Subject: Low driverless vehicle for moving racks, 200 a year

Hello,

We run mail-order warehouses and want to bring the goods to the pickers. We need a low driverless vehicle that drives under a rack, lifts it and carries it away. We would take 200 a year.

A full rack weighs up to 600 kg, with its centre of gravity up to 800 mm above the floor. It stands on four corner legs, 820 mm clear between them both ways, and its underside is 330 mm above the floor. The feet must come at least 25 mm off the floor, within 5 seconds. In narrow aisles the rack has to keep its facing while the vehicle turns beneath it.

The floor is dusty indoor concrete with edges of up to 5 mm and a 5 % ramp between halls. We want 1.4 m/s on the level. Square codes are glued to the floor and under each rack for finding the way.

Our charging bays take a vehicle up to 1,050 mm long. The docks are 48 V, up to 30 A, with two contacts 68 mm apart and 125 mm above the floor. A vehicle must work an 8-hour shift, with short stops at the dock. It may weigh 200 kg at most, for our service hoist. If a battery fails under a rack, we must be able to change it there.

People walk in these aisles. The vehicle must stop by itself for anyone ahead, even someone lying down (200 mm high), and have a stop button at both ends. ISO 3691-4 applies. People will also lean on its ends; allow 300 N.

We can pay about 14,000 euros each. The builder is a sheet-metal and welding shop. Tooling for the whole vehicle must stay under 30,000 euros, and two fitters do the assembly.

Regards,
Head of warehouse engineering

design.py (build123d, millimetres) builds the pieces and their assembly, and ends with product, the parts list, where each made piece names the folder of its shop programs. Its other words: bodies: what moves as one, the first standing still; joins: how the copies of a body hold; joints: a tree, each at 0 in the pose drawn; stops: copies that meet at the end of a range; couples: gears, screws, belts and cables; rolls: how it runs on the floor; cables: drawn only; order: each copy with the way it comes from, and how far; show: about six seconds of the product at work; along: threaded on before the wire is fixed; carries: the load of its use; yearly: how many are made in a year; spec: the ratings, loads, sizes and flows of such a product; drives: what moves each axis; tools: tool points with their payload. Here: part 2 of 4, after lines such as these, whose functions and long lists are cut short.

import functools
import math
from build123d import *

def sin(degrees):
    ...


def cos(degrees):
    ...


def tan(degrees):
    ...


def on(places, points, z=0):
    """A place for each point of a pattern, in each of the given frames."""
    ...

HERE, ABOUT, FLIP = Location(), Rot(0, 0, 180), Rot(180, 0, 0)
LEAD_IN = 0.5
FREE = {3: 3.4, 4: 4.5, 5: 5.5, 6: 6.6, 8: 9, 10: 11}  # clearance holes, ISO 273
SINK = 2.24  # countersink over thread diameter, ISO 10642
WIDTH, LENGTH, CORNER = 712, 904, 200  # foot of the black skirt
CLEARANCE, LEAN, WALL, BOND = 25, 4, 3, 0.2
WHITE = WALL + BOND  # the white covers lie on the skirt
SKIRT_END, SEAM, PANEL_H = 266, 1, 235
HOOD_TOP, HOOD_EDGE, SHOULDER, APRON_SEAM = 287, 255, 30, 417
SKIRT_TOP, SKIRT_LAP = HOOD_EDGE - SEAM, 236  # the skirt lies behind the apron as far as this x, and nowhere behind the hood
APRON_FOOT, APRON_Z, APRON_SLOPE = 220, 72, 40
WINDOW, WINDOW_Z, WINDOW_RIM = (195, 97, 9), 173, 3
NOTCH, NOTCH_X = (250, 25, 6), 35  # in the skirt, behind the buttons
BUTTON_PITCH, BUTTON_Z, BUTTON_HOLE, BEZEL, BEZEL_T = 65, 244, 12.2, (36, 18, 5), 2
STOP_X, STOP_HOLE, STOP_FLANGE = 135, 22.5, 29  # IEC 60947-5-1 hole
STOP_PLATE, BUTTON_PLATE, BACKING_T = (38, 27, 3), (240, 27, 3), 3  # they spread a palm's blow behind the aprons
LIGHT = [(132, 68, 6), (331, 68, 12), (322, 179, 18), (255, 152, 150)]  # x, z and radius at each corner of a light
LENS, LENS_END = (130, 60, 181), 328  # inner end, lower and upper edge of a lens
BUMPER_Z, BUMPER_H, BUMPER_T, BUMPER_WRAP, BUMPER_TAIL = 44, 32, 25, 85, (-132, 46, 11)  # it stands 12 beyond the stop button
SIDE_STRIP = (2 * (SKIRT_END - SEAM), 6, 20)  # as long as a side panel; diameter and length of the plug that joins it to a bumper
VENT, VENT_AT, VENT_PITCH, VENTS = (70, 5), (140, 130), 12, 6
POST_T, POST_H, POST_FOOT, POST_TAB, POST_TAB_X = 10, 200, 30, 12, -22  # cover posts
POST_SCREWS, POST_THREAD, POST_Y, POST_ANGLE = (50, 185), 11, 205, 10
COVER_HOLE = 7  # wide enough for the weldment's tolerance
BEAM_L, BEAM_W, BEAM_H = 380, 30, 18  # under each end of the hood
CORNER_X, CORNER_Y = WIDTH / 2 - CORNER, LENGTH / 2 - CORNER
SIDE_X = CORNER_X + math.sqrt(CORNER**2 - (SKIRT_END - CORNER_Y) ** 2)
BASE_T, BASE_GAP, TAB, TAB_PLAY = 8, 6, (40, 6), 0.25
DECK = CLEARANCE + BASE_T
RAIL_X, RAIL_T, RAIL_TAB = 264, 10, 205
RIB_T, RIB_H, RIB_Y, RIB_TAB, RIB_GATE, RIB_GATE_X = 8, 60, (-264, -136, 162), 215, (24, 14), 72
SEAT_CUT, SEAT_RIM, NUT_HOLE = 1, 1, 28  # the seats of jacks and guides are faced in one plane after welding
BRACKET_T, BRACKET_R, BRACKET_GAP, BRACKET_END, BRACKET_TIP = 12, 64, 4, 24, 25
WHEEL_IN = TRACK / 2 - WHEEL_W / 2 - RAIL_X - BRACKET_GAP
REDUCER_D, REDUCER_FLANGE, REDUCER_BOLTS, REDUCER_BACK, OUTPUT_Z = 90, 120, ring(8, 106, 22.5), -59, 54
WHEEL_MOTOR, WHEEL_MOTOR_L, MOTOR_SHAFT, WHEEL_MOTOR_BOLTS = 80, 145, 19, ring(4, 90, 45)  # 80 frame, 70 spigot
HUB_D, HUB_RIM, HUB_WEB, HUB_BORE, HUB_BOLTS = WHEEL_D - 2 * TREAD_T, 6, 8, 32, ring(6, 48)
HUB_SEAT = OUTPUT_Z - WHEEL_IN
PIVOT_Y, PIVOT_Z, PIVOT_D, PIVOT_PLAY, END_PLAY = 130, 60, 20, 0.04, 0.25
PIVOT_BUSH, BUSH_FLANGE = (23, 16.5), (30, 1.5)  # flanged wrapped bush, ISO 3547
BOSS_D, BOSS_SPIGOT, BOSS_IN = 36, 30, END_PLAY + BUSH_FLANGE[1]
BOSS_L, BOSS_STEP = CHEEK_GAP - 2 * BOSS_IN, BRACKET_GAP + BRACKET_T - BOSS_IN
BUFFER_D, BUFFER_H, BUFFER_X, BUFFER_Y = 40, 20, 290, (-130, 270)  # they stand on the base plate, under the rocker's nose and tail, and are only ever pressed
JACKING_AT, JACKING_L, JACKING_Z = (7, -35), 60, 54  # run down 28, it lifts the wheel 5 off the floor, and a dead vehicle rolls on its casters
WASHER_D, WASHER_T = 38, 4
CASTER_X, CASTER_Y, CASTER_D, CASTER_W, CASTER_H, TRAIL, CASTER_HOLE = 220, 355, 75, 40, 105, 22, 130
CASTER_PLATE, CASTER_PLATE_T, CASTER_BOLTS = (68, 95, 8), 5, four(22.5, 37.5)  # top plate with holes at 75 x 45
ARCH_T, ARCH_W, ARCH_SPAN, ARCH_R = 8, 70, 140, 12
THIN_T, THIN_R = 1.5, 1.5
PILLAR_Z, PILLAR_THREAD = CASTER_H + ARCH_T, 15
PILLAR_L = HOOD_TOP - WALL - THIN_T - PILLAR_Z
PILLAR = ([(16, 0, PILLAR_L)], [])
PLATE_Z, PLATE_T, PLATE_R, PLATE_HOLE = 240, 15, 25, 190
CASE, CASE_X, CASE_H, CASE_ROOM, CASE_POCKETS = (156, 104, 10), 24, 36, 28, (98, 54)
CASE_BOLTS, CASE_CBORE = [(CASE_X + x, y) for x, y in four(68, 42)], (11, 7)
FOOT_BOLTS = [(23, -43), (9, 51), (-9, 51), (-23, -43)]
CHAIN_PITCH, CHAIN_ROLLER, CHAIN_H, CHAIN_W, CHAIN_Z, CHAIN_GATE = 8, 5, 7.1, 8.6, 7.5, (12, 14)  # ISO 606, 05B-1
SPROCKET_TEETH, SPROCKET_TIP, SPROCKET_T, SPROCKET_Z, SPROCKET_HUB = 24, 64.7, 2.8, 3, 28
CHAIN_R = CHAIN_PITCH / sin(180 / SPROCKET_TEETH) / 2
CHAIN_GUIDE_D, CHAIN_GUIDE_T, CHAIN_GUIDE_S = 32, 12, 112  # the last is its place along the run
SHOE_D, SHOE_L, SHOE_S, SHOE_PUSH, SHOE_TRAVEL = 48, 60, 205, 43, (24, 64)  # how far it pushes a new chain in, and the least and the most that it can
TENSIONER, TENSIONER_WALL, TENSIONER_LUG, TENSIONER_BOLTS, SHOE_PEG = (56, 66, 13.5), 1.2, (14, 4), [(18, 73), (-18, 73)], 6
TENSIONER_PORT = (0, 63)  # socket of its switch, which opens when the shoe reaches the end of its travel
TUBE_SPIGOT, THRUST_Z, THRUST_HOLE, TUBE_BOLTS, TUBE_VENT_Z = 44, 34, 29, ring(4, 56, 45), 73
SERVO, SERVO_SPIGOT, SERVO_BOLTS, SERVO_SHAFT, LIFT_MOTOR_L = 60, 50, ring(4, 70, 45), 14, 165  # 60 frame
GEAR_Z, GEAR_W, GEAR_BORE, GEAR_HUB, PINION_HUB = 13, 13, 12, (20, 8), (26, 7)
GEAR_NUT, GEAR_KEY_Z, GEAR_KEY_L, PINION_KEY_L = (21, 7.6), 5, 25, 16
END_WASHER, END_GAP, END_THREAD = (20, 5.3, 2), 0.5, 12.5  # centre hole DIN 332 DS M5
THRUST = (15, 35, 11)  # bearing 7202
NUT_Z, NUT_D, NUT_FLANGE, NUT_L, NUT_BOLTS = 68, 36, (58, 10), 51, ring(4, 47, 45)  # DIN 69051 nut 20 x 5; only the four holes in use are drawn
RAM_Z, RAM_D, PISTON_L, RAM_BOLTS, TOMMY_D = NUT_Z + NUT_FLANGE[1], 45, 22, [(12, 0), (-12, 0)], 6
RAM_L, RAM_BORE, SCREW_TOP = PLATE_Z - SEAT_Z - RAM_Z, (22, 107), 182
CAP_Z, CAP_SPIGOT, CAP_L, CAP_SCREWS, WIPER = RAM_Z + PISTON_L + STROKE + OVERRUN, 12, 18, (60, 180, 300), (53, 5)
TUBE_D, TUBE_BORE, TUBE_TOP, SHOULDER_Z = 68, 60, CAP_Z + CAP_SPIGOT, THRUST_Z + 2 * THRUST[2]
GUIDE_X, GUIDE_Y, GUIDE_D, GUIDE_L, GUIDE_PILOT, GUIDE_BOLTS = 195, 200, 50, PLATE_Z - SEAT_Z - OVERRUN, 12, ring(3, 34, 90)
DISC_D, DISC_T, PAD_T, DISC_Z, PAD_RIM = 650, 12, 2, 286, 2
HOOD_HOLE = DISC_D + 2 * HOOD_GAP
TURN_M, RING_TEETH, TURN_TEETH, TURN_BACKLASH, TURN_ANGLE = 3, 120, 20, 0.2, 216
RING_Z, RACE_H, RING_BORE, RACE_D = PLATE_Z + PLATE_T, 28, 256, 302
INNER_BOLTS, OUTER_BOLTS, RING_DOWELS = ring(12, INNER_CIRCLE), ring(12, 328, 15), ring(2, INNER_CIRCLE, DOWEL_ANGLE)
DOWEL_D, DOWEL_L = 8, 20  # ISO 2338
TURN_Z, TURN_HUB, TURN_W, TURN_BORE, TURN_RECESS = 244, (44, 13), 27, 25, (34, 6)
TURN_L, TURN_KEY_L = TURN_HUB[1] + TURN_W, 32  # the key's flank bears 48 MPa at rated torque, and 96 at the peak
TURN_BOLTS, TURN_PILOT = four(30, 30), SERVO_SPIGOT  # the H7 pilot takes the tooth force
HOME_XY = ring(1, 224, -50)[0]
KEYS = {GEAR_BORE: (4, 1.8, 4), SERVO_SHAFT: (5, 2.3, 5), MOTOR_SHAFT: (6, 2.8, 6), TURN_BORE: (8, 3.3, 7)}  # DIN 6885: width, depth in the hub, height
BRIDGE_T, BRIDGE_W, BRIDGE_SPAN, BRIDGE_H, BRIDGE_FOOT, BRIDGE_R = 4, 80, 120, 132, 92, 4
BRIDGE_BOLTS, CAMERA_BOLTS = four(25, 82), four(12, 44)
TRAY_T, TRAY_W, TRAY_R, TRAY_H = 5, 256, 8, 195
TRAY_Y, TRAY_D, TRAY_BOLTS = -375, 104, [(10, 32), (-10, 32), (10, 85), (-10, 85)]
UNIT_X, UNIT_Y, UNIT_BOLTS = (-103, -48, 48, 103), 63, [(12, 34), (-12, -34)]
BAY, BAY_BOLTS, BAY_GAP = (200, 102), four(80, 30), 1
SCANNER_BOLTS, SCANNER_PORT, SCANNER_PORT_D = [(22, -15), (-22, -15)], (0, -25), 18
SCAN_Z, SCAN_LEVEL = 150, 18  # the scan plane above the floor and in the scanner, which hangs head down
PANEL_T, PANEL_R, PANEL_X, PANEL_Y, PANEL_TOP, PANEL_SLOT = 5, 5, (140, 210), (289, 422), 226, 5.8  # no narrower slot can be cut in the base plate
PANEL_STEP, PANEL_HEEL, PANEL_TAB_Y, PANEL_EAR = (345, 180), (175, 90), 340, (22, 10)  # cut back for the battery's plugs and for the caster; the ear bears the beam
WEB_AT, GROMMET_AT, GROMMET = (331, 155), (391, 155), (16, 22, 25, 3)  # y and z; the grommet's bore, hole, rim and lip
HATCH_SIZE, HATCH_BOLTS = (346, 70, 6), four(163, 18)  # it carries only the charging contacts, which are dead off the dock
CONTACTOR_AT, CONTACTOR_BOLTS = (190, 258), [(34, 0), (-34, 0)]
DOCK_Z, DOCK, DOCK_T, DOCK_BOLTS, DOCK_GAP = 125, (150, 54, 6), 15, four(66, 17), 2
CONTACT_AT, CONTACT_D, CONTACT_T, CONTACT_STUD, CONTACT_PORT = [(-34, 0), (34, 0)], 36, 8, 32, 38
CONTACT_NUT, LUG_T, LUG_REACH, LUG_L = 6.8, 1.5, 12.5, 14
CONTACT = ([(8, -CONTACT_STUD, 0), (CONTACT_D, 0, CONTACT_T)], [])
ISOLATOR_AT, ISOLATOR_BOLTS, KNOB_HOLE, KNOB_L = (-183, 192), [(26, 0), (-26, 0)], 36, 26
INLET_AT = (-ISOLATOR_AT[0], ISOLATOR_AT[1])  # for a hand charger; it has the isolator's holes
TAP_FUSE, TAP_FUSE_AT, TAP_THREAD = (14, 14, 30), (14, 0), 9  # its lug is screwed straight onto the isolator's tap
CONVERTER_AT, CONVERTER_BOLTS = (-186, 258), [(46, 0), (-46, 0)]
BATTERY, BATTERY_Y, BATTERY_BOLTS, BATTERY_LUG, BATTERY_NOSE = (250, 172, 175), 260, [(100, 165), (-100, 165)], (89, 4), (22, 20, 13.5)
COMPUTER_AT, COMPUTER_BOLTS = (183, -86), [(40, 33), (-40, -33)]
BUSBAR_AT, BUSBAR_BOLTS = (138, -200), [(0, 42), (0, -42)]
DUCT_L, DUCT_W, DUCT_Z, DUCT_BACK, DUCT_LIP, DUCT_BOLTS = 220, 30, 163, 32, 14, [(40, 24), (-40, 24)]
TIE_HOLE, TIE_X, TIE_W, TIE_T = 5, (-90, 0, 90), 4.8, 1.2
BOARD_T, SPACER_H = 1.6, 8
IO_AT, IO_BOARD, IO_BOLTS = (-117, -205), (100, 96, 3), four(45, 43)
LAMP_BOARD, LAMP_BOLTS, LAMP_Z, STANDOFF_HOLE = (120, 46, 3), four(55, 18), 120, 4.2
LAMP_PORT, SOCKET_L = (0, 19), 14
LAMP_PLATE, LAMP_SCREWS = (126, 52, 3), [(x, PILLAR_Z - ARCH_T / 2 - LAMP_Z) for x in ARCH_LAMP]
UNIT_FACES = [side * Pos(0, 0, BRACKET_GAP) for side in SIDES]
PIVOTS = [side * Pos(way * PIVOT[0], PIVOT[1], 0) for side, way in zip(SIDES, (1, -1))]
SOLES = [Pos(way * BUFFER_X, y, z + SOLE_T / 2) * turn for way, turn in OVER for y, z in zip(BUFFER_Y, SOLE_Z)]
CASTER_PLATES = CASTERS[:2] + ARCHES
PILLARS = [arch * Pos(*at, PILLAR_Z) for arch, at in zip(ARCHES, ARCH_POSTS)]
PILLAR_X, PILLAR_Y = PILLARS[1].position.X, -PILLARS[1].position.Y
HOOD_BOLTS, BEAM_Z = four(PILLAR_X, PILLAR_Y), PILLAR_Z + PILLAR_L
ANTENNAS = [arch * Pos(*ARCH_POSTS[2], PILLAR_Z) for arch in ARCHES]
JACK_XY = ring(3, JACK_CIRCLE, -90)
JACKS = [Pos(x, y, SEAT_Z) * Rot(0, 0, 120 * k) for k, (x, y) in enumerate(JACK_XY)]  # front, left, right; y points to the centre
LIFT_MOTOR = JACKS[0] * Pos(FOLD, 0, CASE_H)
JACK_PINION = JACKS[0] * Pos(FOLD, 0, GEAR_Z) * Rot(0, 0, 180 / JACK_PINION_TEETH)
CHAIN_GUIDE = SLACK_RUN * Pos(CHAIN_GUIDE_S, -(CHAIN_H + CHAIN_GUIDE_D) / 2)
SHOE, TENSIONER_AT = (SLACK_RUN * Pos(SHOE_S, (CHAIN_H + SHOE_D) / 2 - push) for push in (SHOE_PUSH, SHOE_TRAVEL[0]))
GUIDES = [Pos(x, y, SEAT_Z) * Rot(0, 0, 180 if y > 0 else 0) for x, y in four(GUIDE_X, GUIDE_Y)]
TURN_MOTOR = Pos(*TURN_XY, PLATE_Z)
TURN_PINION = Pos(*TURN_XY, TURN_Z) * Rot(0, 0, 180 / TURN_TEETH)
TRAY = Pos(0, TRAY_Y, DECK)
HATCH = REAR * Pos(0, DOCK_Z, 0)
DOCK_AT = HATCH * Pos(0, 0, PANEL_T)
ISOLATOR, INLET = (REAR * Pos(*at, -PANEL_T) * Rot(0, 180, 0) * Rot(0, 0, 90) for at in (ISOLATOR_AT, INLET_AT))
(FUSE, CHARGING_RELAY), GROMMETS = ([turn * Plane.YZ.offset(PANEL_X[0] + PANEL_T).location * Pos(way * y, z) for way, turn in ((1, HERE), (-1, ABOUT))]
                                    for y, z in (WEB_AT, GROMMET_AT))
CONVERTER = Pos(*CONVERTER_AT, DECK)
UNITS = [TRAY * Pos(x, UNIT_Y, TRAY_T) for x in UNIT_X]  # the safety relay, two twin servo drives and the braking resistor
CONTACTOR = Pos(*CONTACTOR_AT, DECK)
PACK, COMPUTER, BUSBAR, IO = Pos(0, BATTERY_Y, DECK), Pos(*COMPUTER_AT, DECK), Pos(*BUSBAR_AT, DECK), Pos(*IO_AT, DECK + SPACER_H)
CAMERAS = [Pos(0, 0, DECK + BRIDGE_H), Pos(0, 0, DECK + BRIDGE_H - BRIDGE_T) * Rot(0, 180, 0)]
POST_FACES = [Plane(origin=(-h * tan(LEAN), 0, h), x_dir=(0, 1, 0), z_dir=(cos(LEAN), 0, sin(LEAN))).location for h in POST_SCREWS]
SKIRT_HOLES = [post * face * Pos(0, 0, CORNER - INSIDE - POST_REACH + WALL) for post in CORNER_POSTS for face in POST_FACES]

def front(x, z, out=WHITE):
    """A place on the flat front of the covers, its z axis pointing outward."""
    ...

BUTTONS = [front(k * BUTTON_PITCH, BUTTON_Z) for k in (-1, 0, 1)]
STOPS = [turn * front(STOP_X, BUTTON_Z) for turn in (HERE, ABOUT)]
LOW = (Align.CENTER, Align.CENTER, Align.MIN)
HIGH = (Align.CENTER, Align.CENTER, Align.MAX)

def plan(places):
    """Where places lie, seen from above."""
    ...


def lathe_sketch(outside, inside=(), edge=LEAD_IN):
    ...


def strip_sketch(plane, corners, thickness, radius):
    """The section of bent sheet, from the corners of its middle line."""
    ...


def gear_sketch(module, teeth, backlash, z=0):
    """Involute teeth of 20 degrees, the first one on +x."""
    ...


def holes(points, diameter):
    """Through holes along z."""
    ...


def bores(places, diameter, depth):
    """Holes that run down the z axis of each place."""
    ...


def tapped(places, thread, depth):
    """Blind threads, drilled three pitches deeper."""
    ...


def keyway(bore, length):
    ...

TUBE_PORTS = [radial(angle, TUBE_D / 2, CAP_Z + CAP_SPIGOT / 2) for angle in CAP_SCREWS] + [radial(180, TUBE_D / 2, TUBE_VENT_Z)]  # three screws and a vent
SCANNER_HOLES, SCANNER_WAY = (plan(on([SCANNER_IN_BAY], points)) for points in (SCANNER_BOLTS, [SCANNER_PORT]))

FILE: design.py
def panel_taps(way):
    """The threads of the left (1) or the right (-1) panel, by size."""
    web, flange = (FUSE, ISOLATOR) if way > 0 else (CHARGING_RELAY, INLET)
    return {4: on([web], CONTACTOR_BOLTS) + on([flange], ISOLATOR_BOLTS),
            5: on([HATCH], [(x, y) for x, y in HATCH_BOLTS if way * x < 0]) + [Pos(way * PILLAR_X, PILLAR_Y, BEAM_Z)]}


def make_power_panel():
    """An angle that is welded upright on the base plate."""
    (inner, outer), (ahead, behind), half, (ear, beyond) = PANEL_X, PANEL_Y, PANEL_T / 2, PANEL_EAR
    web, flange, top = inner + half, behind - half, BEAM_Z - half
    with BuildPart() as panel:
        extrude(strip_sketch(Plane.XY.offset(DECK), [(web, ahead), (web, flange), (outer, flange)], PANEL_T, PANEL_R), PANEL_TOP - DECK, dir=(0, 0, 1))
        extrude(strip_sketch(Plane.XZ.offset(-PILLAR_Y), [(web, PANEL_TOP), (web, top), (PILLAR_X + beyond, top)], PANEL_T, PANEL_R), ear / 2, both=True)
        with Locations((web, PANEL_TAB_Y, DECK)):
            Box(PANEL_T, *TAB, align=HIGH)
        with BuildSketch(Plane.YZ.offset(inner)):
            Polygon((ahead, PANEL_STEP[1]), PANEL_STEP, (PILLAR_Y - ear / 2, PANEL_TOP), (ahead, PANEL_TOP), align=None)
        extrude(amount=PANEL_T, mode=Mode.SUBTRACT)
        with BuildSketch(Plane.XZ.offset(-behind)):
            Polygon((PANEL_HEEL[0], DECK), (outer, DECK), (outer, PANEL_HEEL[1] + outer - PANEL_HEEL[0]), PANEL_HEEL, align=None)
        extrude(amount=PANEL_T, mode=Mode.SUBTRACT)
        bores([ISOLATOR], KNOB_HOLE, PANEL_T)
        bores(GROMMETS[:1], GROMMET[1], PANEL_T)
        for thread, places in panel_taps(1).items():
            bores(places, thread, PANEL_T)
    return panel.part


def make_charging_panel():
    with BuildPart() as panel:
        add(mirror(make_power_panel(), Plane.YZ, mode=Mode.PRIVATE))
    return panel.part


def make_battery_hatch():
    with BuildPart() as hatch:
        with BuildSketch():
            RectangleRounded(*HATCH_SIZE)
        extrude(amount=PANEL_T)
        holes(HATCH_BOLTS, FREE[6])  # wide enough for the weldment's tolerance
        holes(DOCK_BOLTS, 4)
        holes(CONTACT_AT, CONTACT_PORT)
    return hatch.part


def make_scanner_bay():
    """The black box behind the window; its open edges follow the skirt."""
    x, y = (size / 2 - THIN_T / 2 for size in BAY)
    depth = TRAY_Y - front(0, WINDOW_Z, -WALL - BAY_GAP).position.Y
    slope, low, corner = y * tan(LEAN), THIN_T / 2, 2 * THIN_T + THIN_R
    with BuildPart() as bay:
        extrude(strip_sketch(Plane.YZ, [(-y, depth + slope), (-y, low), (y, low), (y, depth - slope)], THIN_T, THIN_R), BAY[0] / 2 - corner, both=True)
        extrude(strip_sketch(Plane.XZ, [(-x, depth - slope), (-x, low), (x, low), (x, depth - slope)], THIN_T, THIN_R), BAY[1] / 2 - corner, both=True)
        holes(BAY_BOLTS + SCANNER_HOLES, FREE[4])
        holes(SCANNER_WAY, SCANNER_PORT_D)
    return bay.part


def make_charging_block():
    with BuildPart() as block:
        with BuildSketch():
            RectangleRounded(*DOCK)
        extrude(amount=DOCK_T)
        holes(CONTACT_AT, FREE[8])
        holes(DOCK_BOLTS, FREE[4])
    return block.part


def make_charging_contact():
    with BuildPart() as contact:
        revolve(lathe_sketch(*CONTACT, edge=0.8), Axis.Z)
    return contact.part


def make_cable_duct():
    low = THIN_T / 2
    line = [(-low, DUCT_BACK), (-low, low), (low - DUCT_W, low), (low - DUCT_W, DUCT_LIP)]
    with BuildPart() as duct:
        extrude(strip_sketch(Plane.ZY, line, THIN_T, THIN_R), DUCT_L / 2, both=True)
        holes(DUCT_BOLTS, FREE[4])
        bores([Pos(x, THIN_T, -DUCT_W / 2) * Rot(-90, 0, 0) for x in TIE_X], TIE_HOLE, THIN_T)
    return duct.part


def make_lamp_bracket():
    with BuildPart() as bracket:
        with BuildSketch():
            RectangleRounded(*LAMP_PLATE)
        extrude(amount=THIN_T)
        holes(LAMP_SCREWS, FREE[4])
        holes(LAMP_BOLTS, STANDOFF_HOLE)
    return bracket.part


def board(outline, bolts):
    with BuildPart() as laminate:
        with BuildSketch():
            RectangleRounded(*outline)
        extrude(amount=BOARD_T)
        holes(bolts, 3.2)
    return laminate.part


def make_lamp_board():
    return board(LAMP_BOARD, LAMP_BOLTS)


def make_io_board():
    return board(IO_BOARD, IO_BOLTS)


# ================================================================ Covers
@functools.cache
def skin(out, bottom, top, shoulder=0):
    """The body's shape as a solid, `out` beyond the skirt's outer face."""
    grow = out - (bottom - CLEARANCE) * tan(LEAN)
    with BuildPart() as body:
        with BuildSketch(Plane.XY.offset(bottom)):
            RectangleRounded(WIDTH + 2 * grow, LENGTH + 2 * grow, CORNER + grow)
        extrude(amount=top - bottom, taper=LEAN)
        if shoulder:
            fillet(body.edges().group_by(Axis.Z)[-1], shoulder)
    return body.part


def white_room(bottom):
    return skin(BOND, bottom, HOOD_TOP - WALL, SHOULDER - WALL)


def apron_x(z):
    """Half the white apron's width at a height."""
    return APRON_FOOT / 2 + (z - APRON_Z) / tan(APRON_SLOPE)


@functools.cache
def white_shell():
    """Hood and aprons as one skin: a V at each end that rises to a narrow rim along the sides."""
    half = [(apron_x(APRON_Z), APRON_Z), (apron_x(HOOD_EDGE), HOOD_EDGE), (WIDTH, HOOD_EDGE), (WIDTH, HOOD_TOP + 3)]
    with BuildPart() as shell:
        add(skin(WHITE, DECK, HOOD_TOP, SHOULDER))
        add(white_room(CLEARANCE), mode=Mode.SUBTRACT)
        with BuildSketch(Plane.XZ):
            Polygon(*half, *[(-x, z) for x, z in reversed(half)], align=None)
        extrude(amount=LENGTH, both=True, mode=Mode.INTERSECT)
    return shell.part


def opening(size, x, z, grow=0):
    """A rounded opening, seen from the front."""
    with BuildSketch(Plane.XZ) as sketch:
        with Locations((x, z)):
            RectangleRounded(size[0] + 2 * grow, size[1] + 2 * grow, size[2] + grow)
    return sketch.sketch


def light_sketch(way):
    with BuildSketch(Plane.XZ) as sketch:
        Polygon(*[(way * x, z) for x, z, _ in LIGHT[::way]], align=None)
        for x, z, radius in LIGHT:
            fillet(sketch.vertices().sort_by_distance((way * x, z, 0))[0], radius)
    return sketch.sketch


def rear_openings():
    sketches = [opening(DOCK, 0, DOCK_Z, DOCK_GAP)]
    for at in (ISOLATOR_AT, INLET_AT):
        with BuildSketch(Plane.XZ) as hole:
            with Locations(at):
                Circle(KNOB_HOLE / 2)
        sketches.append(hole.sketch)
    return sketches


def skirt_notch():
    return opening((NOTCH[0], 2 * NOTCH[1], NOTCH[2]), NOTCH_X, SKIRT_TOP)


def skirt_corner(way):
    """Where the hood comes down, the skirt ends one seam below it, so that either comes off without the other."""
    shift, top = SEAM / sin(APRON_SLOPE), SKIRT_TOP + 12
    low = APRON_Z + (SKIRT_LAP - shift - APRON_FOOT / 2) * tan(APRON_SLOPE)
    with BuildSketch(Plane.XZ) as sketch:
        Polygon(*[(way * x, z) for x, z in [(SKIRT_LAP, low), (apron_x(top) + shift, top), (SKIRT_LAP, top)][::way]], align=None)
        fillet(sketch.vertices(), 5.5)
    return sketch.sketch


def make_hood():
    with BuildPart() as hood:
        add(white_shell())
        Box(2 * WIDTH, 2 * APRON_SEAM - SEAM, 2 * HOOD_TOP, align=LOW, mode=Mode.INTERSECT)
        Hole(HOOD_HOLE / 2)  # the hood lifts off over the disc
        bores([Pos(x, y, HOOD_TOP) for x, y in HOOD_BOLTS], COVER_HOLE, WALL)
    return hood.part


def apron(openings, buttons):
    with BuildPart() as panel:
        add(white_shell())
        split(bisect_by=Plane.XZ.offset(APRON_SEAM + SEAM / 2))
        for sketch in openings:
            extrude(sketch, LENGTH, dir=(0, -1, 0), mode=Mode.SUBTRACT)
        for places, diameter in ((STOPS[:1], STOP_HOLE), (buttons, BUTTON_HOLE)):
            for place in places:
                bores([place * Pos(0, 0, 1)], diameter, WALL + 2)
    return panel.part


def make_front_apron():
    return apron([opening(WINDOW, 0, WINDOW_Z)], BUTTONS)


def make_rear_apron():
    return apron(rear_openings(), [])


def skirt(openings):
    with BuildPart() as shell:
        add(skin(0, CLEARANCE, SKIRT_TOP))
        add(skin(-WALL, 0, HOOD_TOP), mode=Mode.SUBTRACT)
        split(bisect_by=Plane.XZ.offset(SKIRT_END))
        for sketch in openings + [skirt_notch(), skirt_corner(1), skirt_corner(-1)]:
            extrude(sketch, LENGTH, dir=(0, -1, 0), mode=Mode.SUBTRACT)
        bores([place * Pos(0, 0, 1) for place in SKIRT_HOLES[:4]], COVER_HOLE, WALL + 2)
        bores([front(*BUMPER_TAIL[:2], 0) * Pos(0, 0, 1)], BUMPER_TAIL[2], WALL + 2)
    return shell.part


def make_front_skirt():
    return skirt([opening(WINDOW, 0, WINDOW_Z, -WINDOW_RIM), light_sketch(1), light_sketch(-1)])


def make_rear_skirt():
    return skirt(rear_openings())


def make_left_lens():
    with BuildPart() as lens:
        add(skin(-WALL - BOND, CLEARANCE, SKIRT_TOP))
        add(skin(-2 * WALL - BOND, 0, HOOD_TOP), mode=Mode.SUBTRACT)
        with BuildSketch(Plane.XZ.offset(LENS_END)):
            with Locations(LENS[:2]):
                Rectangle(WIDTH / 2, LENS[2] - LENS[1], align=Align.MIN)
        extrude(amount=CORNER, mode=Mode.INTERSECT)
    return lens.part


def make_right_lens():
    with BuildPart() as lens:
        add(mirror(make_left_lens(), Plane.YZ, mode=Mode.PRIVATE))
    return lens.part


def make_side_panel():
    with BuildPart() as panel:
        with BuildSketch():
            Rectangle(2 * (SKIRT_END - SEAM), PANEL_H, align=(Align.CENTER, Align.MIN))
            with Locations(VENT_AT, (-VENT_AT[0], VENT_AT[1])):
                with GridLocations(0, VENT_PITCH, 1, VENTS):
                    SlotOverall(*VENT, mode=Mode.SUBTRACT)
        extrude(amount=WALL)
        holes([(x, (h + BASE_T) / cos(LEAN)) for x in (POST_Y, -POST_Y) for h in POST_SCREWS], COVER_HOLE)
    return panel.part


def make_cover_post():
    with BuildPart() as post:
        with BuildSketch(Plane.XZ) as outline:
            Polygon((-POST_FOOT, 0), (0, 0), (-POST_H * tan(LEAN), POST_H), (-POST_FOOT, POST_H), align=None)
            fillet(outline.vertices().group_by(Axis.Y)[-1], 4)
            with Locations((POST_TAB_X, 0)):
                Rectangle(POST_TAB, TAB[1], align=(Align.CENTER, Align.MAX))
        extrude(amount=POST_T / 2, both=True)
        tapped(POST_FACES, 5, POST_THREAD)
    return post.part


def make_hood_beam():
    y, low = (BEAM_W - THIN_T) / 2, THIN_T / 2
    with BuildPart() as beam:
        extrude(strip_sketch(Plane.YZ, [(-y, THIN_T - BEAM_H), (-y, low), (y, low), (y, THIN_T - BEAM_H)], THIN_T, THIN_R), BEAM_L / 2, both=True)
        holes([(PILLAR_X, 0), (-PILLAR_X, 0)], COVER_HOLE)
    return beam.part


def make_hood_pillar():
    with BuildPart() as pillar:
        revolve(lathe_sketch(*PILLAR), Axis.Z)
        tapped([FLIP, Pos(0, 0, PILLAR_L)], 5, PILLAR_THREAD)
    return pillar.part


def make_button_bezel():
    with BuildPart() as bezel:
        with BuildSketch():
            RectangleRounded(*BEZEL)
        extrude(amount=BEZEL_T)
        Hole(BUTTON_HOLE / 2)
    return bezel.part


def make_button_plate():
    with BuildPart() as plate:
        with BuildSketch():
            RectangleRounded(*BUTTON_PLATE)
        extrude(amount=BACKING_T)
        holes([(STOP_X - NOTCH_X, 0)], STOP_HOLE)
        holes([(x - NOTCH_X, 0) for x, _ in plan(BUTTONS)], BUTTON_HOLE + 0.3)
    return plate.part


def make_stop_plate():
    with BuildPart() as plate:
        with BuildSketch():
            RectangleRounded(*STOP_PLATE)
        extrude(amount=BACKING_T)
        Hole(STOP_HOLE / 2)
    return plate.part


# ================================================================ Standard parts
HEADS = {3: (5.5, 5.7, 2.5), 4: (7, 7.6, 3), 5: (8.5, 9.5, 4), 6: (10, 10.5, 5), 8: (13, 14, 6), 10: (16, 17.5, 8)}  # cap, button, key


def turned(outside, inside=(), edge=0):
    with BuildPart() as part:
        revolve(lathe_sketch(outside, inside, edge), Axis.Z)
    return part.part


@functools.cache
def make_screw(standard):
    """A socket screw by its name, such as ISO4762 M4x12."""
    kind, size = standard.split(" M")
    d, length = (int(number) for number in size.split("x"))
    cap, button, key = HEADS[d]
    r, shank = d / 2, [(0, -length), (d / 2 - 0.4, -length), (d / 2, 0.4 - length)]
    head = {"ISO4762": [(r, 0), (cap / 2, 0), (cap / 2, 0.9 * d), (cap / 2 - 0.1 * d, d), (0, d)],
            "ISO7380": [(r, 0), (button / 2, 0), (button / 2, 0.08 * d), (0.43 * button, 0.27 * d), (0.33 * button, 0.44 * d), (0.22 * button, 0.55 * d), (0, 0.55 * d)],
            "ISO7380-2": [(r, 0), (1.18 * d, 0), (1.18 * d, 0.2 * d), (0.85 * d, 0.2 * d), (0.68 * d, 0.42 * d), (0.45 * d, 0.55 * d), (0, 0.55 * d)],
            "ISO10642": [(r, r - SINK * r), (SINK * r, 0), (0, 0)]}[kind]
    with BuildPart() as screw:
        with BuildSketch(Plane.XZ):
            Polygon(*shank, *head, align=None)
        revolve(axis=Axis.Z)
        with BuildSketch(Plane.XY.offset(head[-1][1])):
            RegularPolygon((key if kind == "ISO4762" else 0.63 * d) / 2, 6, major_radius=False)
        extrude(amount=-0.45 * d, mode=Mode.SUBTRACT)
    return screw.part


def make_nut(thread, flats, height):
    with BuildPart() as nut:
        with BuildSketch():
            RegularPolygon(flats / 2, 6, major_radius=False)
            Circle(thread / 2, mode=Mode.SUBTRACT)
        extrude(amount=height)
    return nut.part


def make_gear_nut():
    diameter, height = GEAR_NUT
    with BuildPart() as nut:
        revolve(lathe_sketch([(diameter, 0, height)], [(GEAR_BORE, 0, height)], 0.3), Axis.Z)
        with PolarLocations(diameter / 2, 4):
            Box(3, 3, height, align=LOW, mode=Mode.SUBTRACT)
    return nut.part


def make_wiper():
    """Drawn free: its body is tight in the cap and its lip on the ram."""
    diameter, height = WIPER
    return turned([(diameter + 0.2, -height, 0)], [(RAM_D + 0.6, -height, -1.5), (RAM_D - 1, -1.5, 0)], 0.3)


def make_lug():
    """An angled ring lug, its barrel along z."""
    with BuildPart() as lug:
        with BuildSketch():
            Circle(7.5)
            Rectangle(8, LUG_REACH, align=(Align.CENTER, Align.MIN))
        extrude(amount=LUG_T)
        with Locations((0, LUG_REACH)):
            Cylinder(4, LUG_L, align=LOW)
        Hole(4.2)
    return lug.part


def make_tie():
    """A cable tie round the lift motor and the two cables that lie on its side."""
    far, near = SERVO / 2, SERVO_BOLTS[0][0] - 6
    half = [(near, -far), (far, -near), (far, near), (near, far), (7, far + 9)]
    with BuildPart() as tie:
        with BuildSketch():
            inside = Polygon(*half, *[(-x, y) for x, y in reversed(half)], align=None)
            offset(amount=TIE_T)
            add(inside, mode=Mode.SUBTRACT)
            with Locations((0, -far - TIE_T / 2)):
                Rectangle(7, 5, align=(Align.CENTER, Align.MAX))
        extrude(amount=TIE_W)
    return tie.part


def make_jacking_screw():
    with BuildPart() as screw:
        revolve(lathe_sketch([(8, -JACKING_L, 0)], edge=0.6), Axis.Z)
        with BuildSketch():
            RegularPolygon(6.5, 6, major_radius=False)
        extrude(amount=5.3)
    return screw.part


def make_rocker_buffer():
    return turned([(8, -BASE_T, 0), (BUFFER_D, 0, BUFFER_H)])


def make_grommet():
    bore, hole, rim, lip = GROMMET
    return turned([(rim, -PANEL_T - lip, -PANEL_T), (hole, -PANEL_T, 0), (rim, 0, lip)], [(bore, -PANEL_T - lip, lip)], 0.8)


def make_pivot_bush():
    (outside, length), (flange, thickness) = PIVOT_BUSH, BUSH_FLANGE
    return turned([(flange, -thickness, 0), (outside, 0, length - thickness)], [(PIVOT_D, -thickness, length - thickness)], 0.3)


def make_sprocket():
    with BuildPart() as sprocket:
        with BuildSketch(Plane.XY.offset(CHAIN_Z - SPROCKET_Z - SPROCKET_T / 2)):
            Circle(SPROCKET_TIP / 2)
            with PolarLocations(CHAIN_R + 0.4, SPROCKET_TEETH):
                Circle(CHAIN_ROLLER / 2 + 0.4, mode=Mode.SUBTRACT)
        extrude(amount=SPROCKET_T)
        Cylinder(SPROCKET_HUB / 2, GEAR_Z - SPROCKET_Z, align=LOW)
        Hole(GEAR_BORE / 2)
        keyway(GEAR_BORE, GEAR_Z - SPROCKET_Z)
    return sprocket.part


def make_tensioner_shoe():
    """Its nose points along -y, and its peg runs in the slot of the case."""
    with BuildPart() as shoe:
        with BuildSketch(Plane.XY.offset(TENSIONER_WALL)):
            Circle(SHOE_D / 2)
            Rectangle(SHOE_D, SHOE_L, align=(Align.CENTER, Align.MIN))
        extrude(amount=TENSIONER[2] - 2 * TENSIONER_WALL)
        with Locations((0, SHOE_L - SHOE_PEG, TENSIONER_WALL)):
            Cylinder(SHOE_PEG / 2, TENSIONER[2] - TENSIONER_WALL, align=LOW)
    return shoe.part


def make_chain_tensioner():
    """The case in which the shoe slides. A pin holds the shoe back while the chain is joined; it, the springs and the switch lie inside and are not drawn"""
    (width, length, height), travel = TENSIONER, SHOE_TRAVEL[1] - SHOE_TRAVEL[0]
    with BuildPart() as case:
        Box(*TENSIONER, align=(Align.CENTER, Align.MIN, Align.MIN))
        Box(width, length + TENSIONER_LUG[0], TENSIONER_LUG[1], align=(Align.CENTER, Align.MIN, Align.MIN))
        with Locations((0, 0, TENSIONER_WALL)):
            Box(SHOE_D + 0.1, SHOE_L, height - 2 * TENSIONER_WALL + 0.05, align=(Align.CENTER, Align.MIN, Align.MIN), mode=Mode.SUBTRACT)
        with BuildSketch(Plane.XY.offset(height)):
            with Locations((0, SHOE_L - SHOE_PEG - travel / 2)):
                SlotCenterToCenter(travel, SHOE_PEG + 0.2, rotation=90)
        extrude(amount=-TENSIONER_WALL, mode=Mode.SUBTRACT)
        holes(TENSIONER_BOLTS, FREE[5])
        socket(Pos(*TENSIONER_PORT, height), 5, PORT_H)
    return case.part


def chain_line(out):
    """The chain's way round the three sprockets and past the shoe and the guide, `out` beyond its pitch line."""
    shoe, guide = map(Vector, plan([SHOE, CHAIN_GUIDE]))
    wheels = [(Vector(xy), CHAIN_R + out) for xy in JACK_XY] + [(shoe, out - (SHOE_D + CHAIN_H) / 2), (guide, out + (CHAIN_GUIDE_D + CHAIN_H) / 2)]
    normals = [(b - a).normalized().rotate(Axis.Z, -math.degrees(math.acos((r - s) / (b - a).length))) for (a, r), (b, s) in zip(wheels, wheels[1:] + wheels[:1])]
    edges = []
    for k, ((a, r), (b, s)) in enumerate(zip(wheels, wheels[1:] + wheels[:1])):
        come, go = normals[k - 1], normals[k]
        edges += [Edge.make_three_point_arc(a + come * r, a + (come + go).normalized() * r, a + go * r), Edge.make_line(a + go * r, b + go * s)]
    return Face(Wire(edges))


def make_chain():
    """Drawn as a band without its links."""
    with BuildPart() as chain:
        with BuildSketch():
            add(chain_line(CHAIN_H / 2))
            add(chain_line(-CHAIN_H / 2), mode=Mode.SUBTRACT)
        extrude(amount=CHAIN_W / 2, both=True)
        with Locations(*JACK_XY):
            Cylinder(SPROCKET_TIP / 2 + 0.02, SPROCKET_T + 0.2, mode=Mode.SUBTRACT)
    return chain.part


def make_spacer():
    """Hexagon spacer M3, male and female."""
    with BuildPart() as spacer:
        add(make_nut(3, 5.5, SPACER_H))
        Cylinder(1.5, 6, align=HIGH)
        Cylinder(1.5, 2, align=LOW)
    return spacer.part


def key_sketch(bore, z, length):
    """A parallel key seen along its height, in the plane of its outer face."""
    with BuildSketch(Plane.YZ.offset(bore / 2 + KEYS[bore][1] - 0.2)) as sketch:
        with Locations((0, z + length / 2)):
            SlotOverall(length, KEYS[bore][0] - 0.02, rotation=90)
    return sketch.sketch


def make_key(bore, length):
    with BuildPart() as key:
        extrude(key_sketch(bore, 0, length), -KEYS[bore][2])
    return key.part


def bearing_rings(bore, outside, width):
    split_at = bore + 0.35 * (outside - bore)
    return turned([(split_at, 0, width)], [(bore, 0, width)], 0.6), turned([(outside, 0, width)], [(split_at + 0.1, 0, width)], 0.6)


def make_caster_head():
    with BuildPart() as head:
        with BuildSketch():
            RectangleRounded(*CASTER_PLATE)
        extrude(amount=-CASTER_PLATE_T)
        revolve(lathe_sketch([(30, -22, -18), (22, -18, -11), (62, -11, -CASTER_PLATE_T + 1)]), Axis.Z)
        holes(CASTER_BOLTS, FREE[8])
    return head.part

def make_caster_fork():
    axle, cheek = CASTER_D / 2 - CASTER_H, CASTER_W / 2 + 0.5
    with BuildPart() as fork:
        revolve(lathe_sketch([(66, -25, -11.1)], [(30.2, -25, -17.9), (22.1, -17.9, -11.1)], 0), Axis.Z)
        for x in (cheek, -cheek - 5):
            with BuildSketch(Plane.YZ.offset(x)):
                Polygon((-20, -22), (TRAIL - 10, axle - 4), (TRAIL + 11, axle), (20, -22), align=None)
                with Locations((TRAIL, axle)):
                    Circle(11.5)
            extrude(amount=5)
        with Locations((0, TRAIL, axle)):
            Cylinder(6, CASTER_W + 18, rotation=(0, 90, 0))
    return fork.part


def make_caster_wheel():
    with BuildPart() as wheel:
        Cylinder(CASTER_D / 2, CASTER_W)
        fillet(wheel.edges().filter_by(GeomType.CIRCLE), 5)
        Hole(6.05)
    return wheel.part


# ================================================================ Bought drives
def servo_sketch(plane, size, bolts):
    """A servo's square body, with channels at the corners for its flange screws."""
    with BuildSketch(plane) as sketch:
        RectangleRounded(size, size, 5)
        with Locations(*[(x + math.copysign(4, x), y + math.copysign(4, y)) for x, y in bolts]):
            RectangleRounded(20, 20, 4, mode=Mode.SUBTRACT)
    return sketch.sketch


def socket(place, diameter=16, length=SOCKET_L):
    """A keyed round socket with its plug."""
    with Locations(place):
        Cylinder(diameter / 2, length, align=LOW)


ROTOR = [(19, -138, -133), (36, -133, -131), (19, -131, -109), (56, -109, -103), (19, -103, -89), (45, -89, -18), (19, -18, 30)]
WHEEL_SOCKET = Pos(0, WHEEL_MOTOR / 2, -115) * Rot(-90, 0, 0)
LIFT_SOCKET = Pos(SERVO / 2, 0, 100) * Rot(0, 90, 0)
TURN_SOCKET = Pos(170, 0, -66) * FLIP


def make_wheel_motor():
    """Stator, with rooms for the rotor, the brake disc and the encoder disc."""
    room = [(19.1, -139, -134), (40, -134, -130), (19.1, -130, -109.2), (60, -109.2, -102.8), (19.1, -102.8, -92), (46, -92, -15), (19.1, -15, 3)]
    with BuildPart() as motor:
        with BuildSketch():
            RectangleRounded(WHEEL_MOTOR, WHEEL_MOTOR, 5)
        extrude(amount=-8)
        extrude(servo_sketch(Plane.XY, WHEEL_MOTOR, WHEEL_MOTOR_BOLTS), -WHEEL_MOTOR_L)
        Cylinder(34.98, 3, align=LOW)
        revolve(lathe_sketch(room, edge=0), Axis.Z, mode=Mode.SUBTRACT)
        holes(WHEEL_MOTOR_BOLTS, FREE[6])
        socket(WHEEL_SOCKET, 22)
    return motor.part


def make_wheel_rotor():
    with BuildPart() as rotor:
        revolve(lathe_sketch(ROTOR, edge=0), Axis.Z)
        extrude(key_sketch(MOTOR_SHAFT, 7, 20), -KEYS[MOTOR_SHAFT][2], mode=Mode.SUBTRACT)
    return rotor.part


def make_reducer_input():
    """The keyed sleeve for the motor's shaft, and the first sun."""
    with BuildPart() as sleeve:
        revolve(lathe_sketch([(43.9, 5, 31.9), (14, 31.9, 34.9)], [(MOTOR_SHAFT + 0.02, 5, 30.5)]), Axis.Z)
        keyway(MOTOR_SHAFT, 29)
    return sleeve.part


def make_reducer_case():
    outside = [(REDUCER_D, -45, -RAIL_T), (REDUCER_FLANGE, -RAIL_T, 0), (REDUCER_D - 0.03, 0, 46)]
    inside = [(70, REDUCER_BACK, -55), (44, -55, -27), (78, -27, -4), (68, -4, -2), (75, -2, 18), (68, 18, 20), (75, 20, 46)]
    with BuildPart() as case:
        revolve(lathe_sketch(outside), Axis.Z)
        with BuildSketch(Plane.XY.offset(REDUCER_BACK)):
            RectangleRounded(WHEEL_MOTOR, WHEEL_MOTOR, 5)
        extrude(amount=15)
        revolve(lathe_sketch(inside, edge=0), Axis.Z, mode=Mode.SUBTRACT)
        bores(on([HERE], REDUCER_BOLTS), 6, RAIL_T)
        bores([place * FLIP for place in on([HERE], WHEEL_MOTOR_BOLTS, REDUCER_BACK)], 6, 12)
    return case.part


def make_reducer_output():
    with BuildPart() as output:
        revolve(lathe_sketch([(66, -24, -5), (52, -5, -2), (45, -2, 40), (53, 40, 41), (60, 41, 47), (70, 47, OUTPUT_Z), (HUB_BORE - 0.03, OUTPUT_Z, OUTPUT_Z + 5)], edge=0.3), Axis.Z)
        bores(on([HERE], HUB_BOLTS, OUTPUT_Z), 8, 12.8)
    return output.part


def make_lift_motor():
    with BuildPart() as motor:
        with BuildSketch():
            RectangleRounded(SERVO, SERVO, 4)
        extrude(amount=8)
        Cylinder(28, 56, align=LOW)  # the planetary head
        extrude(servo_sketch(Plane.XY.offset(55), SERVO, SERVO_BOLTS), LIFT_MOTOR_L - 55)
        Cylinder(SERVO_SPIGOT / 2 - 0.02, 2.5, align=HIGH)
        revolve(lathe_sketch([(17.1, -3, 19.9), (40.2, 19.9, 30.1)], edge=0), Axis.Z, mode=Mode.SUBTRACT)
        holes(SERVO_BOLTS, FREE[5])
        socket(LIFT_SOCKET)
    return motor.part


def make_lift_motor_shaft():
    shoulder, face = GEAR_W + PINION_HUB[1], CASE_H - GEAR_Z
    with BuildPart() as shaft:
        revolve(lathe_sketch([(SERVO_SHAFT - 0.02, END_GAP, shoulder), (17, shoulder, face + 20), (40, face + 20, face + 30)]), Axis.Z)
        extrude(key_sketch(SERVO_SHAFT, 2, PINION_KEY_L), -KEYS[SERVO_SHAFT][2], mode=Mode.SUBTRACT)
        bores([Pos(0, 0, END_GAP) * FLIP], 5, END_THREAD)
    return shaft.part


SCREW_END = SPROCKET_Z - GEAR_NUT[1] - 0.5


def make_ball_screw():
    steps = [(GEAR_BORE, SCREW_END, SPROCKET_Z + 1), (GEAR_BORE - 0.02, SPROCKET_Z + 1, THRUST_Z + 0.5), (THRUST[0], THRUST_Z + 0.5, SHOULDER_Z), (20, SHOULDER_Z, SCREW_TOP)]
    with BuildPart() as screw:
        revolve(lathe_sketch(steps, edge=0), Axis.Z)
        extrude(key_sketch(GEAR_BORE, GEAR_KEY_Z, GEAR_KEY_L), -KEYS[GEAR_BORE][2], mode=Mode.SUBTRACT)
    return screw.part


def make_ball_nut():
    with BuildPart() as nut:
        revolve(lathe_sketch([(NUT_FLANGE[0], 0, NUT_FLANGE[1]), (NUT_D - 0.04, NUT_FLANGE[1], NUT_L)], [(20.1, 0, NUT_L)]), Axis.Z)
        holes(NUT_BOLTS, FREE[6])
    return nut.part


def make_turn_motor():
    with BuildPart() as motor:
        with BuildSketch():
            RectangleRounded(82, 82, 10)
        extrude(amount=-72)  # the hypoid box
        revolve(lathe_sketch([(TURN_PILOT - 0.02, -1, 3.5)]), Axis.Z)
        with Locations((40, 0, -36)):
            Cylinder(28, 26, rotation=(0, 90, 0), align=LOW)
        extrude(servo_sketch(Plane(origin=(65, 0, -36), x_dir=(0, 1, 0), z_dir=(1, 0, 0)), SERVO, SERVO_BOLTS), 130)
        revolve(lathe_sketch([(60.2, -45.1, -29.9), (30.1, -29.9, 5)], edge=0), Axis.Z, mode=Mode.SUBTRACT)
        bores(on([HERE], TURN_BOLTS), 6, 14)
        socket(TURN_SOCKET)
    return motor.part


TURN_SEAT = TURN_L - TURN_RECESS[1]


def make_turn_shaft():
    face = PLATE_Z - TURN_Z
    with BuildPart() as shaft:
        revolve(lathe_sketch([(60, face - 45, face - 30), (30, face - 30, 0), (TURN_BORE - 0.02, 0, TURN_SEAT - 0.5)]), Axis.Z)
        extrude(key_sketch(TURN_BORE, 0.5, TURN_KEY_L), -KEYS[TURN_BORE][2], mode=Mode.SUBTRACT)
        bores([Pos(0, 0, TURN_SEAT)], 8, 17)
    return shaft.part


RACE_STEP = DISC_Z - RING_Z - RACE_H


def make_inner_race():
    with BuildPart() as race:
        revolve(lathe_sketch([(RACE_D, 0, 13), (RACE_D + 8, 13, 22), (RACE_D, 22, RACE_H)], [(RING_BORE, 0, RACE_H)]), Axis.Z)
        holes(INNER_BOLTS, FREE[8])
        bores(on([HERE], INNER_BOLTS, RACE_H), 14, 11)
        bores([place * FLIP for place in on([HERE], RING_DOWELS)], DOWEL_D, 12)
    return race.part


def make_geared_race():
    with BuildPart() as race:
        extrude(gear_sketch(TURN_M, RING_TEETH, TURN_BACKLASH, RACE_STEP), RACE_H)
        revolve(lathe_sketch([(RACE_D + 0.1, 0, 12.95), (RACE_D + 8.1, 12.95, 22.05), (RACE_D + 0.1, 22.05, 40)], edge=0), Axis.Z, mode=Mode.SUBTRACT)
        bores(on([HERE], OUTER_BOLTS, RACE_STEP + RACE_H), 8, 16)
    return race.part


# ================================================================ Bought electrics, but for the buttons and the bumper
FOOT_T = 3.5
# Sockets and studs on the top of each box: (x, y, diameter)
DRIVE_PORTS = {"supply": (0, -17, 14), "motor 1": (-12, 16, 16), "motor 2": (12, 16, 16), "bus in": (-20, -19, 9), "bus out": (20, -19, 9),
               "logic in": (-20, -3, 9), "logic out": (20, -3, 9), "resistor": (0, 0, 9)}
RELAY_PORTS = {name: (x, y, 9) for name, (x, y) in zip(
    ["front stop", "front bumper", "scanner", "rear stop", "rear bumper", "contactor", "supply", "drives"], [(x, y) for y in (-21, -7, 7, 21) for x in (-11, 11)])}
RELAY_PORTS["reset"] = (0, -14, 9)
COMPUTER_PORTS = {name: (x, 0, 10) for name, x in zip(["camera 1", "camera 2", "scanner", "board", "antenna 1", "antenna 2"], range(-45, 50, 18))}
BUSBAR_PORTS = {"plus": (-11, 25, 14), "minus": (11, 25, 14), "drive 1": (0, -2, 13), "drive 2": (0, -22, 13)}
CONTACTOR_PORTS = {"in": (12, 12, 14), "out": (12, -12, 14), "coil": (-15, 0, 8)}
CHARGER_PORTS = {"plus in": (-14, -10, 11), "minus in": (-14, 10, 11), "plus out": (14, -10, 11), "minus out": (14, 10, 11), "coil": (0, 0, 8)}
FUSE_PORTS = {"in": (17, 0, 14), "out": (-17, 0, 14)}
ISOLATOR_PORTS = {"in": (-8, -13, 14), "out": (8, -13, 14), "tap": (0, 13, 10)}
CONVERTER_PORTS = {"plus": (10, -14, 8), "minus": (24, -6, 8), "board": (-28, -12, 10), "drives": (-12, -12, 10)}
BATTERY_PORTS = {  # side, y, z, diameter
    "plus": (1, 50, 163, 16), "minus": (1, -20, 148, 16), "charge plus": (-1, 16, 132, 14), "charge minus": (-1, 16, 112, 14),
    "hand charge": (-1, 70, 159, 14), "logic minus": (-1, -8, 100, 10), "bus": (-1, -20, 150, 10)}
PORT_H = 10
BOXES = {  # size, corner radius, screws, ports
    "Servo drive": ((60, 56, 110), 3, UNIT_BOLTS, DRIVE_PORTS),
    "Braking resistor": ((40, 56, 110), 3, UNIT_BOLTS, {"in": (0, 0, 9)}),
    "Safety relay": ((44, 56, 110), 2, UNIT_BOLTS, RELAY_PORTS),
    "Computer": ((116, 50, 105), 5, COMPUTER_BOLTS, COMPUTER_PORTS),
    "Busbar block": ((44, 70, 45), 3, BUSBAR_BOLTS, BUSBAR_PORTS),
    "Contactor": ((54, 54, 58), 26, CONTACTOR_BOLTS, CONTACTOR_PORTS),
    "Charging relay": ((54, 44, 36), 4, CONTACTOR_BOLTS, CHARGER_PORTS),
    "Charging inlet": ((40, 40, 16), 8, ISOLATOR_BOLTS, {"out": (0, 0, 12)}),
    "Fuse holder": ((56, 26, 28), 4, CONTACTOR_BOLTS, FUSE_PORTS),
    "Isolator": ((40, 50, 36), 8, ISOLATOR_BOLTS, ISOLATOR_PORTS),
    "Converter": ((78, 52, 36), 3, CONVERTER_BOLTS, CONVERTER_PORTS),
}


def make_box(name):
    """A unit on a foot plate, with its sockets on top."""
    (length, width, height), radius, bolts, ports = BOXES[name]
    with BuildPart() as box:
        with BuildSketch():
            RectangleRounded(length, width, radius)
        extrude(amount=height)
        with BuildSketch():
            RectangleRounded(2 * abs(bolts[0][0]) + 12, 2 * abs(bolts[0][1]) + 12, 3)
        extrude(amount=FOOT_T)
        holes(bolts, FREE[4])
        for x, y, diameter in ports.values():
            socket(Pos(x, y, height), diameter, PORT_H)
        if name == "Isolator":
            add(make_isolator_knob(), mode=Mode.SUBTRACT)
            bores([Pos(*ports["tap"][:2], height + PORT_H)], 5, TAP_THREAD)
        if name == "Charging inlet":  # the socket and its cap
            revolve(lathe_sketch([(KNOB_HOLE - 4, -KNOB_L - 5, 5 - KNOB_L), (KNOB_HOLE - 8, 5 - KNOB_L, 1)]), Axis.Z)
        if name in ("Servo drive", "Braking resistor", "Computer"):  # cooling fins
            with Locations((0, width / 2, 12), (0, -width / 2, 12)):
                with GridLocations(6, 0, (length - 8) // 6, 1):
                    Box(3, 6, height - 20, align=LOW, mode=Mode.SUBTRACT)
    return box.part


def make_isolator_knob():
    with BuildPart() as knob:
        Cylinder(KNOB_HOLE / 2 - 2, KNOB_L, align=HIGH)
        Box(8, KNOB_HOLE - 6, KNOB_L + 10, align=HIGH)
        Cylinder(4, 12, align=LOW)
        with Locations((0, 0, 12)):
            Box(10, 30, 5, align=LOW)  # the contact bridge
    return knob.part


def port(place, box, name):
    (_, _, height), _, _, ports = BOXES[box]
    return place * Pos(*ports[name][:2], height + PORT_H)


TAP, TAP_TOP = port(ISOLATOR, "Isolator", "tap"), port(HERE, "Isolator", "tap").position.Z


def make_tap_fuse():
    """A fuse holder on a lug."""
    with BuildPart() as holder:
        with BuildSketch():
            with Locations((TAP_FUSE_AT[0] / 2, 0)):
                SlotCenterToCenter(TAP_FUSE_AT[0], 10)
        extrude(amount=LUG_T)
        Hole(FREE[5] / 2)
        with BuildSketch():
            with Locations(TAP_FUSE_AT):
                RectangleRounded(*TAP_FUSE[:2], 2)
        extrude(amount=TAP_FUSE[2])
        socket(Pos(*TAP_FUSE_AT, TAP_FUSE[2]), 8, PORT_H)
    return holder.part


def battery_port(side, y, z):
    return Pos(side * BATTERY[0] / 2, y, z) * Rot(0, side * 90, 0)


def make_battery():
    width, length, height = BATTERY
    with BuildPart() as pack:
        Box(*BATTERY, align=LOW)
        fillet(pack.edges().filter_by(Axis.Z), 4)
        with Locations((0, length / 2, 0)):
            Box(width - 20, *BATTERY_LUG, align=(Align.CENTER, Align.MIN, Align.MIN))
        holes(BATTERY_BOLTS, FREE[6])
        with Locations((RIB_GATE_X, -length / 2, 0), (-RIB_GATE_X, -length / 2, 0)):
            Box(*BATTERY_NOSE, align=(Align.CENTER, Align.MAX, Align.MIN))
        with Locations((0, length / 2, 60)):  # grip
            Box(100, 30, 26, mode=Mode.SUBTRACT)
        for *at, diameter in BATTERY_PORTS.values():
            socket(battery_port(*at), diameter, PORT_H)
    return pack.part


CAMERA_SOCKET = Pos(20, 0, 20) * Rot(0, 90, 0)


def make_camera():
    with BuildPart() as camera:
        Box(40, 100, 5, align=LOW)
        Box(40, 40, 38, align=LOW)
        revolve(lathe_sketch([(26, 38, 48), (68, 48, 60)], [(16, 55, 58), (30, 58, 60)]), Axis.Z)  # lens and ring light
        holes(CAMERA_BOLTS, FREE[4])
        socket(CAMERA_SOCKET, 10, 8)
    return camera.part


def make_scanner():
    """Its back lies on z = 0, and y is up."""
    with BuildPart() as scanner:
        with Locations((0, -22, 0)):
            Box(60, 50, 58, align=LOW)
        fillet(scanner.edges().filter_by(Axis.Y).group_by(Axis.Z)[-1], 12)
        with Locations(Pos(0, SCAN_LEVEL - 15, 30) * Rot(-90, 0, 0)):
            Cone(22, 27, 30, align=LOW)
            with Locations((0, 0, 30)):
                Cylinder(27, 5, align=LOW)
        bores([place * FLIP for place in on([HERE], SCANNER_BOLTS)], 4, 11)
        socket(Pos(*SCANNER_PORT, 0) * FLIP, 15, 12)
    return scanner.part


def make_antenna():
    with BuildPart() as antenna:
        revolve(lathe_sketch([(20, 0, 24), (10, 24, 95)], edge=2), Axis.Z)
        bores([FLIP], 5, PILLAR_THREAD)
    return antenna.part


STOP_L = 32 + SOCKET_L


def make_stop_switch():
    return turned([(12, -STOP_L, SOCKET_L - STOP_L), (22, SOCKET_L - STOP_L, 0), (STOP_FLANGE, 0, 5)], edge=LEAD_IN)


def make_stop_button():
    with BuildPart() as button:
        revolve(lathe_sketch([(20, 5, 12), (40, 12, 23)], edge=0), Axis.Z)
        fillet(button.edges().filter_by(GeomType.CIRCLE).sort_by(Axis.Z)[-1], 7)
    return button.part


BUMPER_SOCKET = Pos(front(*BUMPER_TAIL[:2], 1).position) * Rot(-90, 0, 0)
STRIP_PLUG = Pos(SIDE_X - (BUMPER_Z - CLEARANCE) * tan(LEAN) + BUMPER_T / 2, -SIDE_STRIP[0] / 2, BUMPER_Z) * Rot(-90, 0, 0)


def make_bumper():
    reach, z = CORNER - (BUMPER_Z - CLEARANCE) * tan(LEAN), BUMPER_Z
    with BuildPart() as bumper:
        with BuildSketch(Plane.YZ) as section:
            Polygon(*[(-CORNER_Y - reach + h * tan(LEAN) - out, z + h) for out, h in
                      [(0.05, BUMPER_H / 2), (BUMPER_T, BUMPER_H / 2 - 2), (BUMPER_T, 2 - BUMPER_H / 2), (0.05, -BUMPER_H / 2)]], align=None)
            fillet(section.vertices().sort_by(Axis.X)[:2], 12)
        extrude(amount=CORNER_X, both=True)
        for way, end in zip((-1, 1), bumper.faces().filter_by(Axis.X).sort_by(Axis.X)):
            revolve(end, Axis((way * CORNER_X, -CORNER_Y, 0), (0, 0, way)), BUMPER_WRAP)
        socket(BUMPER_SOCKET, BUMPER_TAIL[2] - 2)
        bores([STRIP_PLUG], SIDE_STRIP[1] + 0.4, SIDE_STRIP[2] + 1)
    return bumper.part


def make_side_strip():
    """The left one plugs into the front bumper, and the right one into the rear bumper."""
    length, plug, reach = SIDE_STRIP
    with BuildPart() as strip:
        with BuildSketch(Plane.XZ) as section:
            Polygon(*[(SIDE_X - (BUMPER_Z + h - CLEARANCE) * tan(LEAN) + out, BUMPER_Z + h) for out, h in
                      [(0.05, -BUMPER_H / 2), (BUMPER_T, 2 - BUMPER_H / 2), (BUMPER_T, BUMPER_H / 2 - 2), (0.05, BUMPER_H / 2)]], align=None)
            fillet(section.vertices().sort_by(Axis.X)[-2:], 12)
        extrude(amount=length / 2, both=True)
        with Locations(STRIP_PLUG):
            Cylinder(plug / 2, reach, align=HIGH)
    return strip.part


# ================================================================ Screws: name, standard, places
def flipped(places):
    return [place * FLIP for place in places]


def lifted(places, z):
    return [place * Pos(0, 0, z) for place in places]


def at_height(places, z):
    return [Pos(x, y, z) for x, y in plan(places)]


MOTOR_FACES, WHEELS = lifted(UNIT_FACES, REDUCER_BACK), lifted(UNIT_FACES, WHEEL_IN)
WHEEL_BEARINGS = [face * Pos(0, 0, z) for face in UNIT_FACES for z in (-2, 20)]
PIVOT_BUSHES = [pivot * end for pivot in PIVOTS for end in (Pos(0, 0, BOSS_IN), Pos(0, 0, BOSS_IN + BOSS_L) * FLIP)]
PIVOT_WASHERS = flipped(lifted(PIVOTS, -RAIL_T))
JACKINGS = [Pos(place.position) for place in on(SOLES[::2], [JACKING_AT])]
PINS = on([HERE], RING_DOWELS, RING_Z - DOWEL_L / 2)
THRUSTS = [jack * Pos(0, 0, THRUST_Z + k * THRUST[2]) for jack in JACKS for k in (0, 1)]
LUGS = [stud * Rot(0, 180, 0) for stud in on([DOCK_AT], CONTACT_AT, -CONTACT_NUT)]
BEAMS = [Pos(0, y, BEAM_Z) for y in (PILLAR_Y, -PILLAR_Y)]
# Screws into metal are set with medium threadlocker; it is not drawn or listed as a join
SCREWS = {
    "Pivot screw": ("ISO4762 M8x20", lifted(PIVOT_WASHERS, WASHER_T)),
    "Reducer screw": ("ISO4762 M6x20", on(UNIT_FACES, REDUCER_BOLTS, BRACKET_T)),
    "Wheel motor screw": ("ISO4762 M6x16", flipped(on(MOTOR_FACES, WHEEL_MOTOR_BOLTS, -8))),
    "Wheel screw": ("ISO4762 M8x20", on(WHEELS, HUB_BOLTS, HUB_SEAT + HUB_WEB)),
    "Caster screw": ("ISO4762 M8x12", flipped(on(CASTER_PLATES, CASTER_BOLTS, CASTER_H - CASTER_PLATE_T))),
    "Pillar screw": ("ISO10642 M5x20", flipped(lifted(PILLARS + ANTENNAS, -ARCH_T))),
    "Tube screw": ("ISO10642 M6x20", flipped(on(JACKS, TUBE_BOLTS, CASE_ROOM))),
    "Ball nut screw": ("ISO4762 M6x20", flipped(on(JACKS, NUT_BOLTS, NUT_Z))),
    "Cap screw": ("ISO7380 M5x10", [jack * port for jack in JACKS for port in TUBE_PORTS[:3]]),
    "End screw": ("ISO4762 M5x12", flipped(lifted([JACK_PINION], -END_WASHER[2]))),
    "Lift motor screw": ("ISO4762 M5x16", on([LIFT_MOTOR], SERVO_BOLTS, 8)),
    "Case screw": ("ISO4762 M6x35", lifted(on(JACKS[:1], CASE_BOLTS) + on(JACKS[1:], FOOT_BOLTS), CASE_H - CASE_CBORE[1])),
    "Chain guide screw": ("ISO4762 M8x25", lifted([CHAIN_GUIDE], CHAIN_GUIDE_T + WASHER_T)),
    "Tensioner screw": ("ISO4762 M5x12", on([TENSIONER_AT], TENSIONER_BOLTS, TENSIONER_LUG[1])),
    "Guide screw": ("ISO10642 M8x25", flipped(on(GUIDES, GUIDE_BOLTS, SEAT_CUT - BASE_T))),
    "Rod screw": ("ISO4762 M8x20", at_height(GUIDES, RING_Z + WASHER_T)),
    "Ram screw": ("ISO4762 M8x25", at_height(on(JACKS, RAM_BOLTS), RING_Z)),
    "Turn motor screw": ("ISO10642 M6x25", on([TURN_MOTOR], TURN_BOLTS, PLATE_T)),
    "Pinion screw": ("ISO7380 M8x16", lifted([TURN_PINION], TURN_SEAT + 2)),
    "Race screw": ("ISO4762 M8x30", on([HERE], INNER_BOLTS, RING_Z + RACE_H - 11)),
    "Disc screw": ("ISO10642 M8x25", on([HERE], OUTER_BOLTS, DISC_Z + DISC_T)),
    "Home flag": ("ISO4762 M8x8", [Pos(*HOME_XY, DISC_Z) * FLIP]),
    "Bridge screw": ("ISO4762 M5x12", on([HERE], BRIDGE_BOLTS, DECK + BRIDGE_T)),
    "Camera screw": ("ISO4762 M4x10", on(CAMERAS, CAMERA_BOLTS[::2], 5)),
    "Tray screw": ("ISO4762 M5x12", on([TRAY], TRAY_BOLTS, TRAY_T)),
    "Hatch screw": ("ISO7380-2 M5x12", on([HATCH], HATCH_BOLTS, PANEL_T)),
    "Drive screw": ("ISO4762 M4x8", on(UNITS, UNIT_BOLTS, FOOT_T)),
    "Panel screw": ("ISO4762 M4x8", on([FUSE, CHARGING_RELAY], CONTACTOR_BOLTS, FOOT_T)),
    "Isolator screw": ("ISO4762 M4x8", on([ISOLATOR, INLET], ISOLATOR_BOLTS, FOOT_T)),
    "Tap screw": ("ISO4762 M5x8", lifted([TAP], LUG_T)),
    "Contactor screw": ("ISO4762 M4x10", on([CONTACTOR], CONTACTOR_BOLTS, FOOT_T)),
    "Computer screw": ("ISO4762 M4x10", on([COMPUTER], COMPUTER_BOLTS, FOOT_T) + on([BUSBAR], BUSBAR_BOLTS, FOOT_T) + on([CONVERTER], CONVERTER_BOLTS, FOOT_T)),
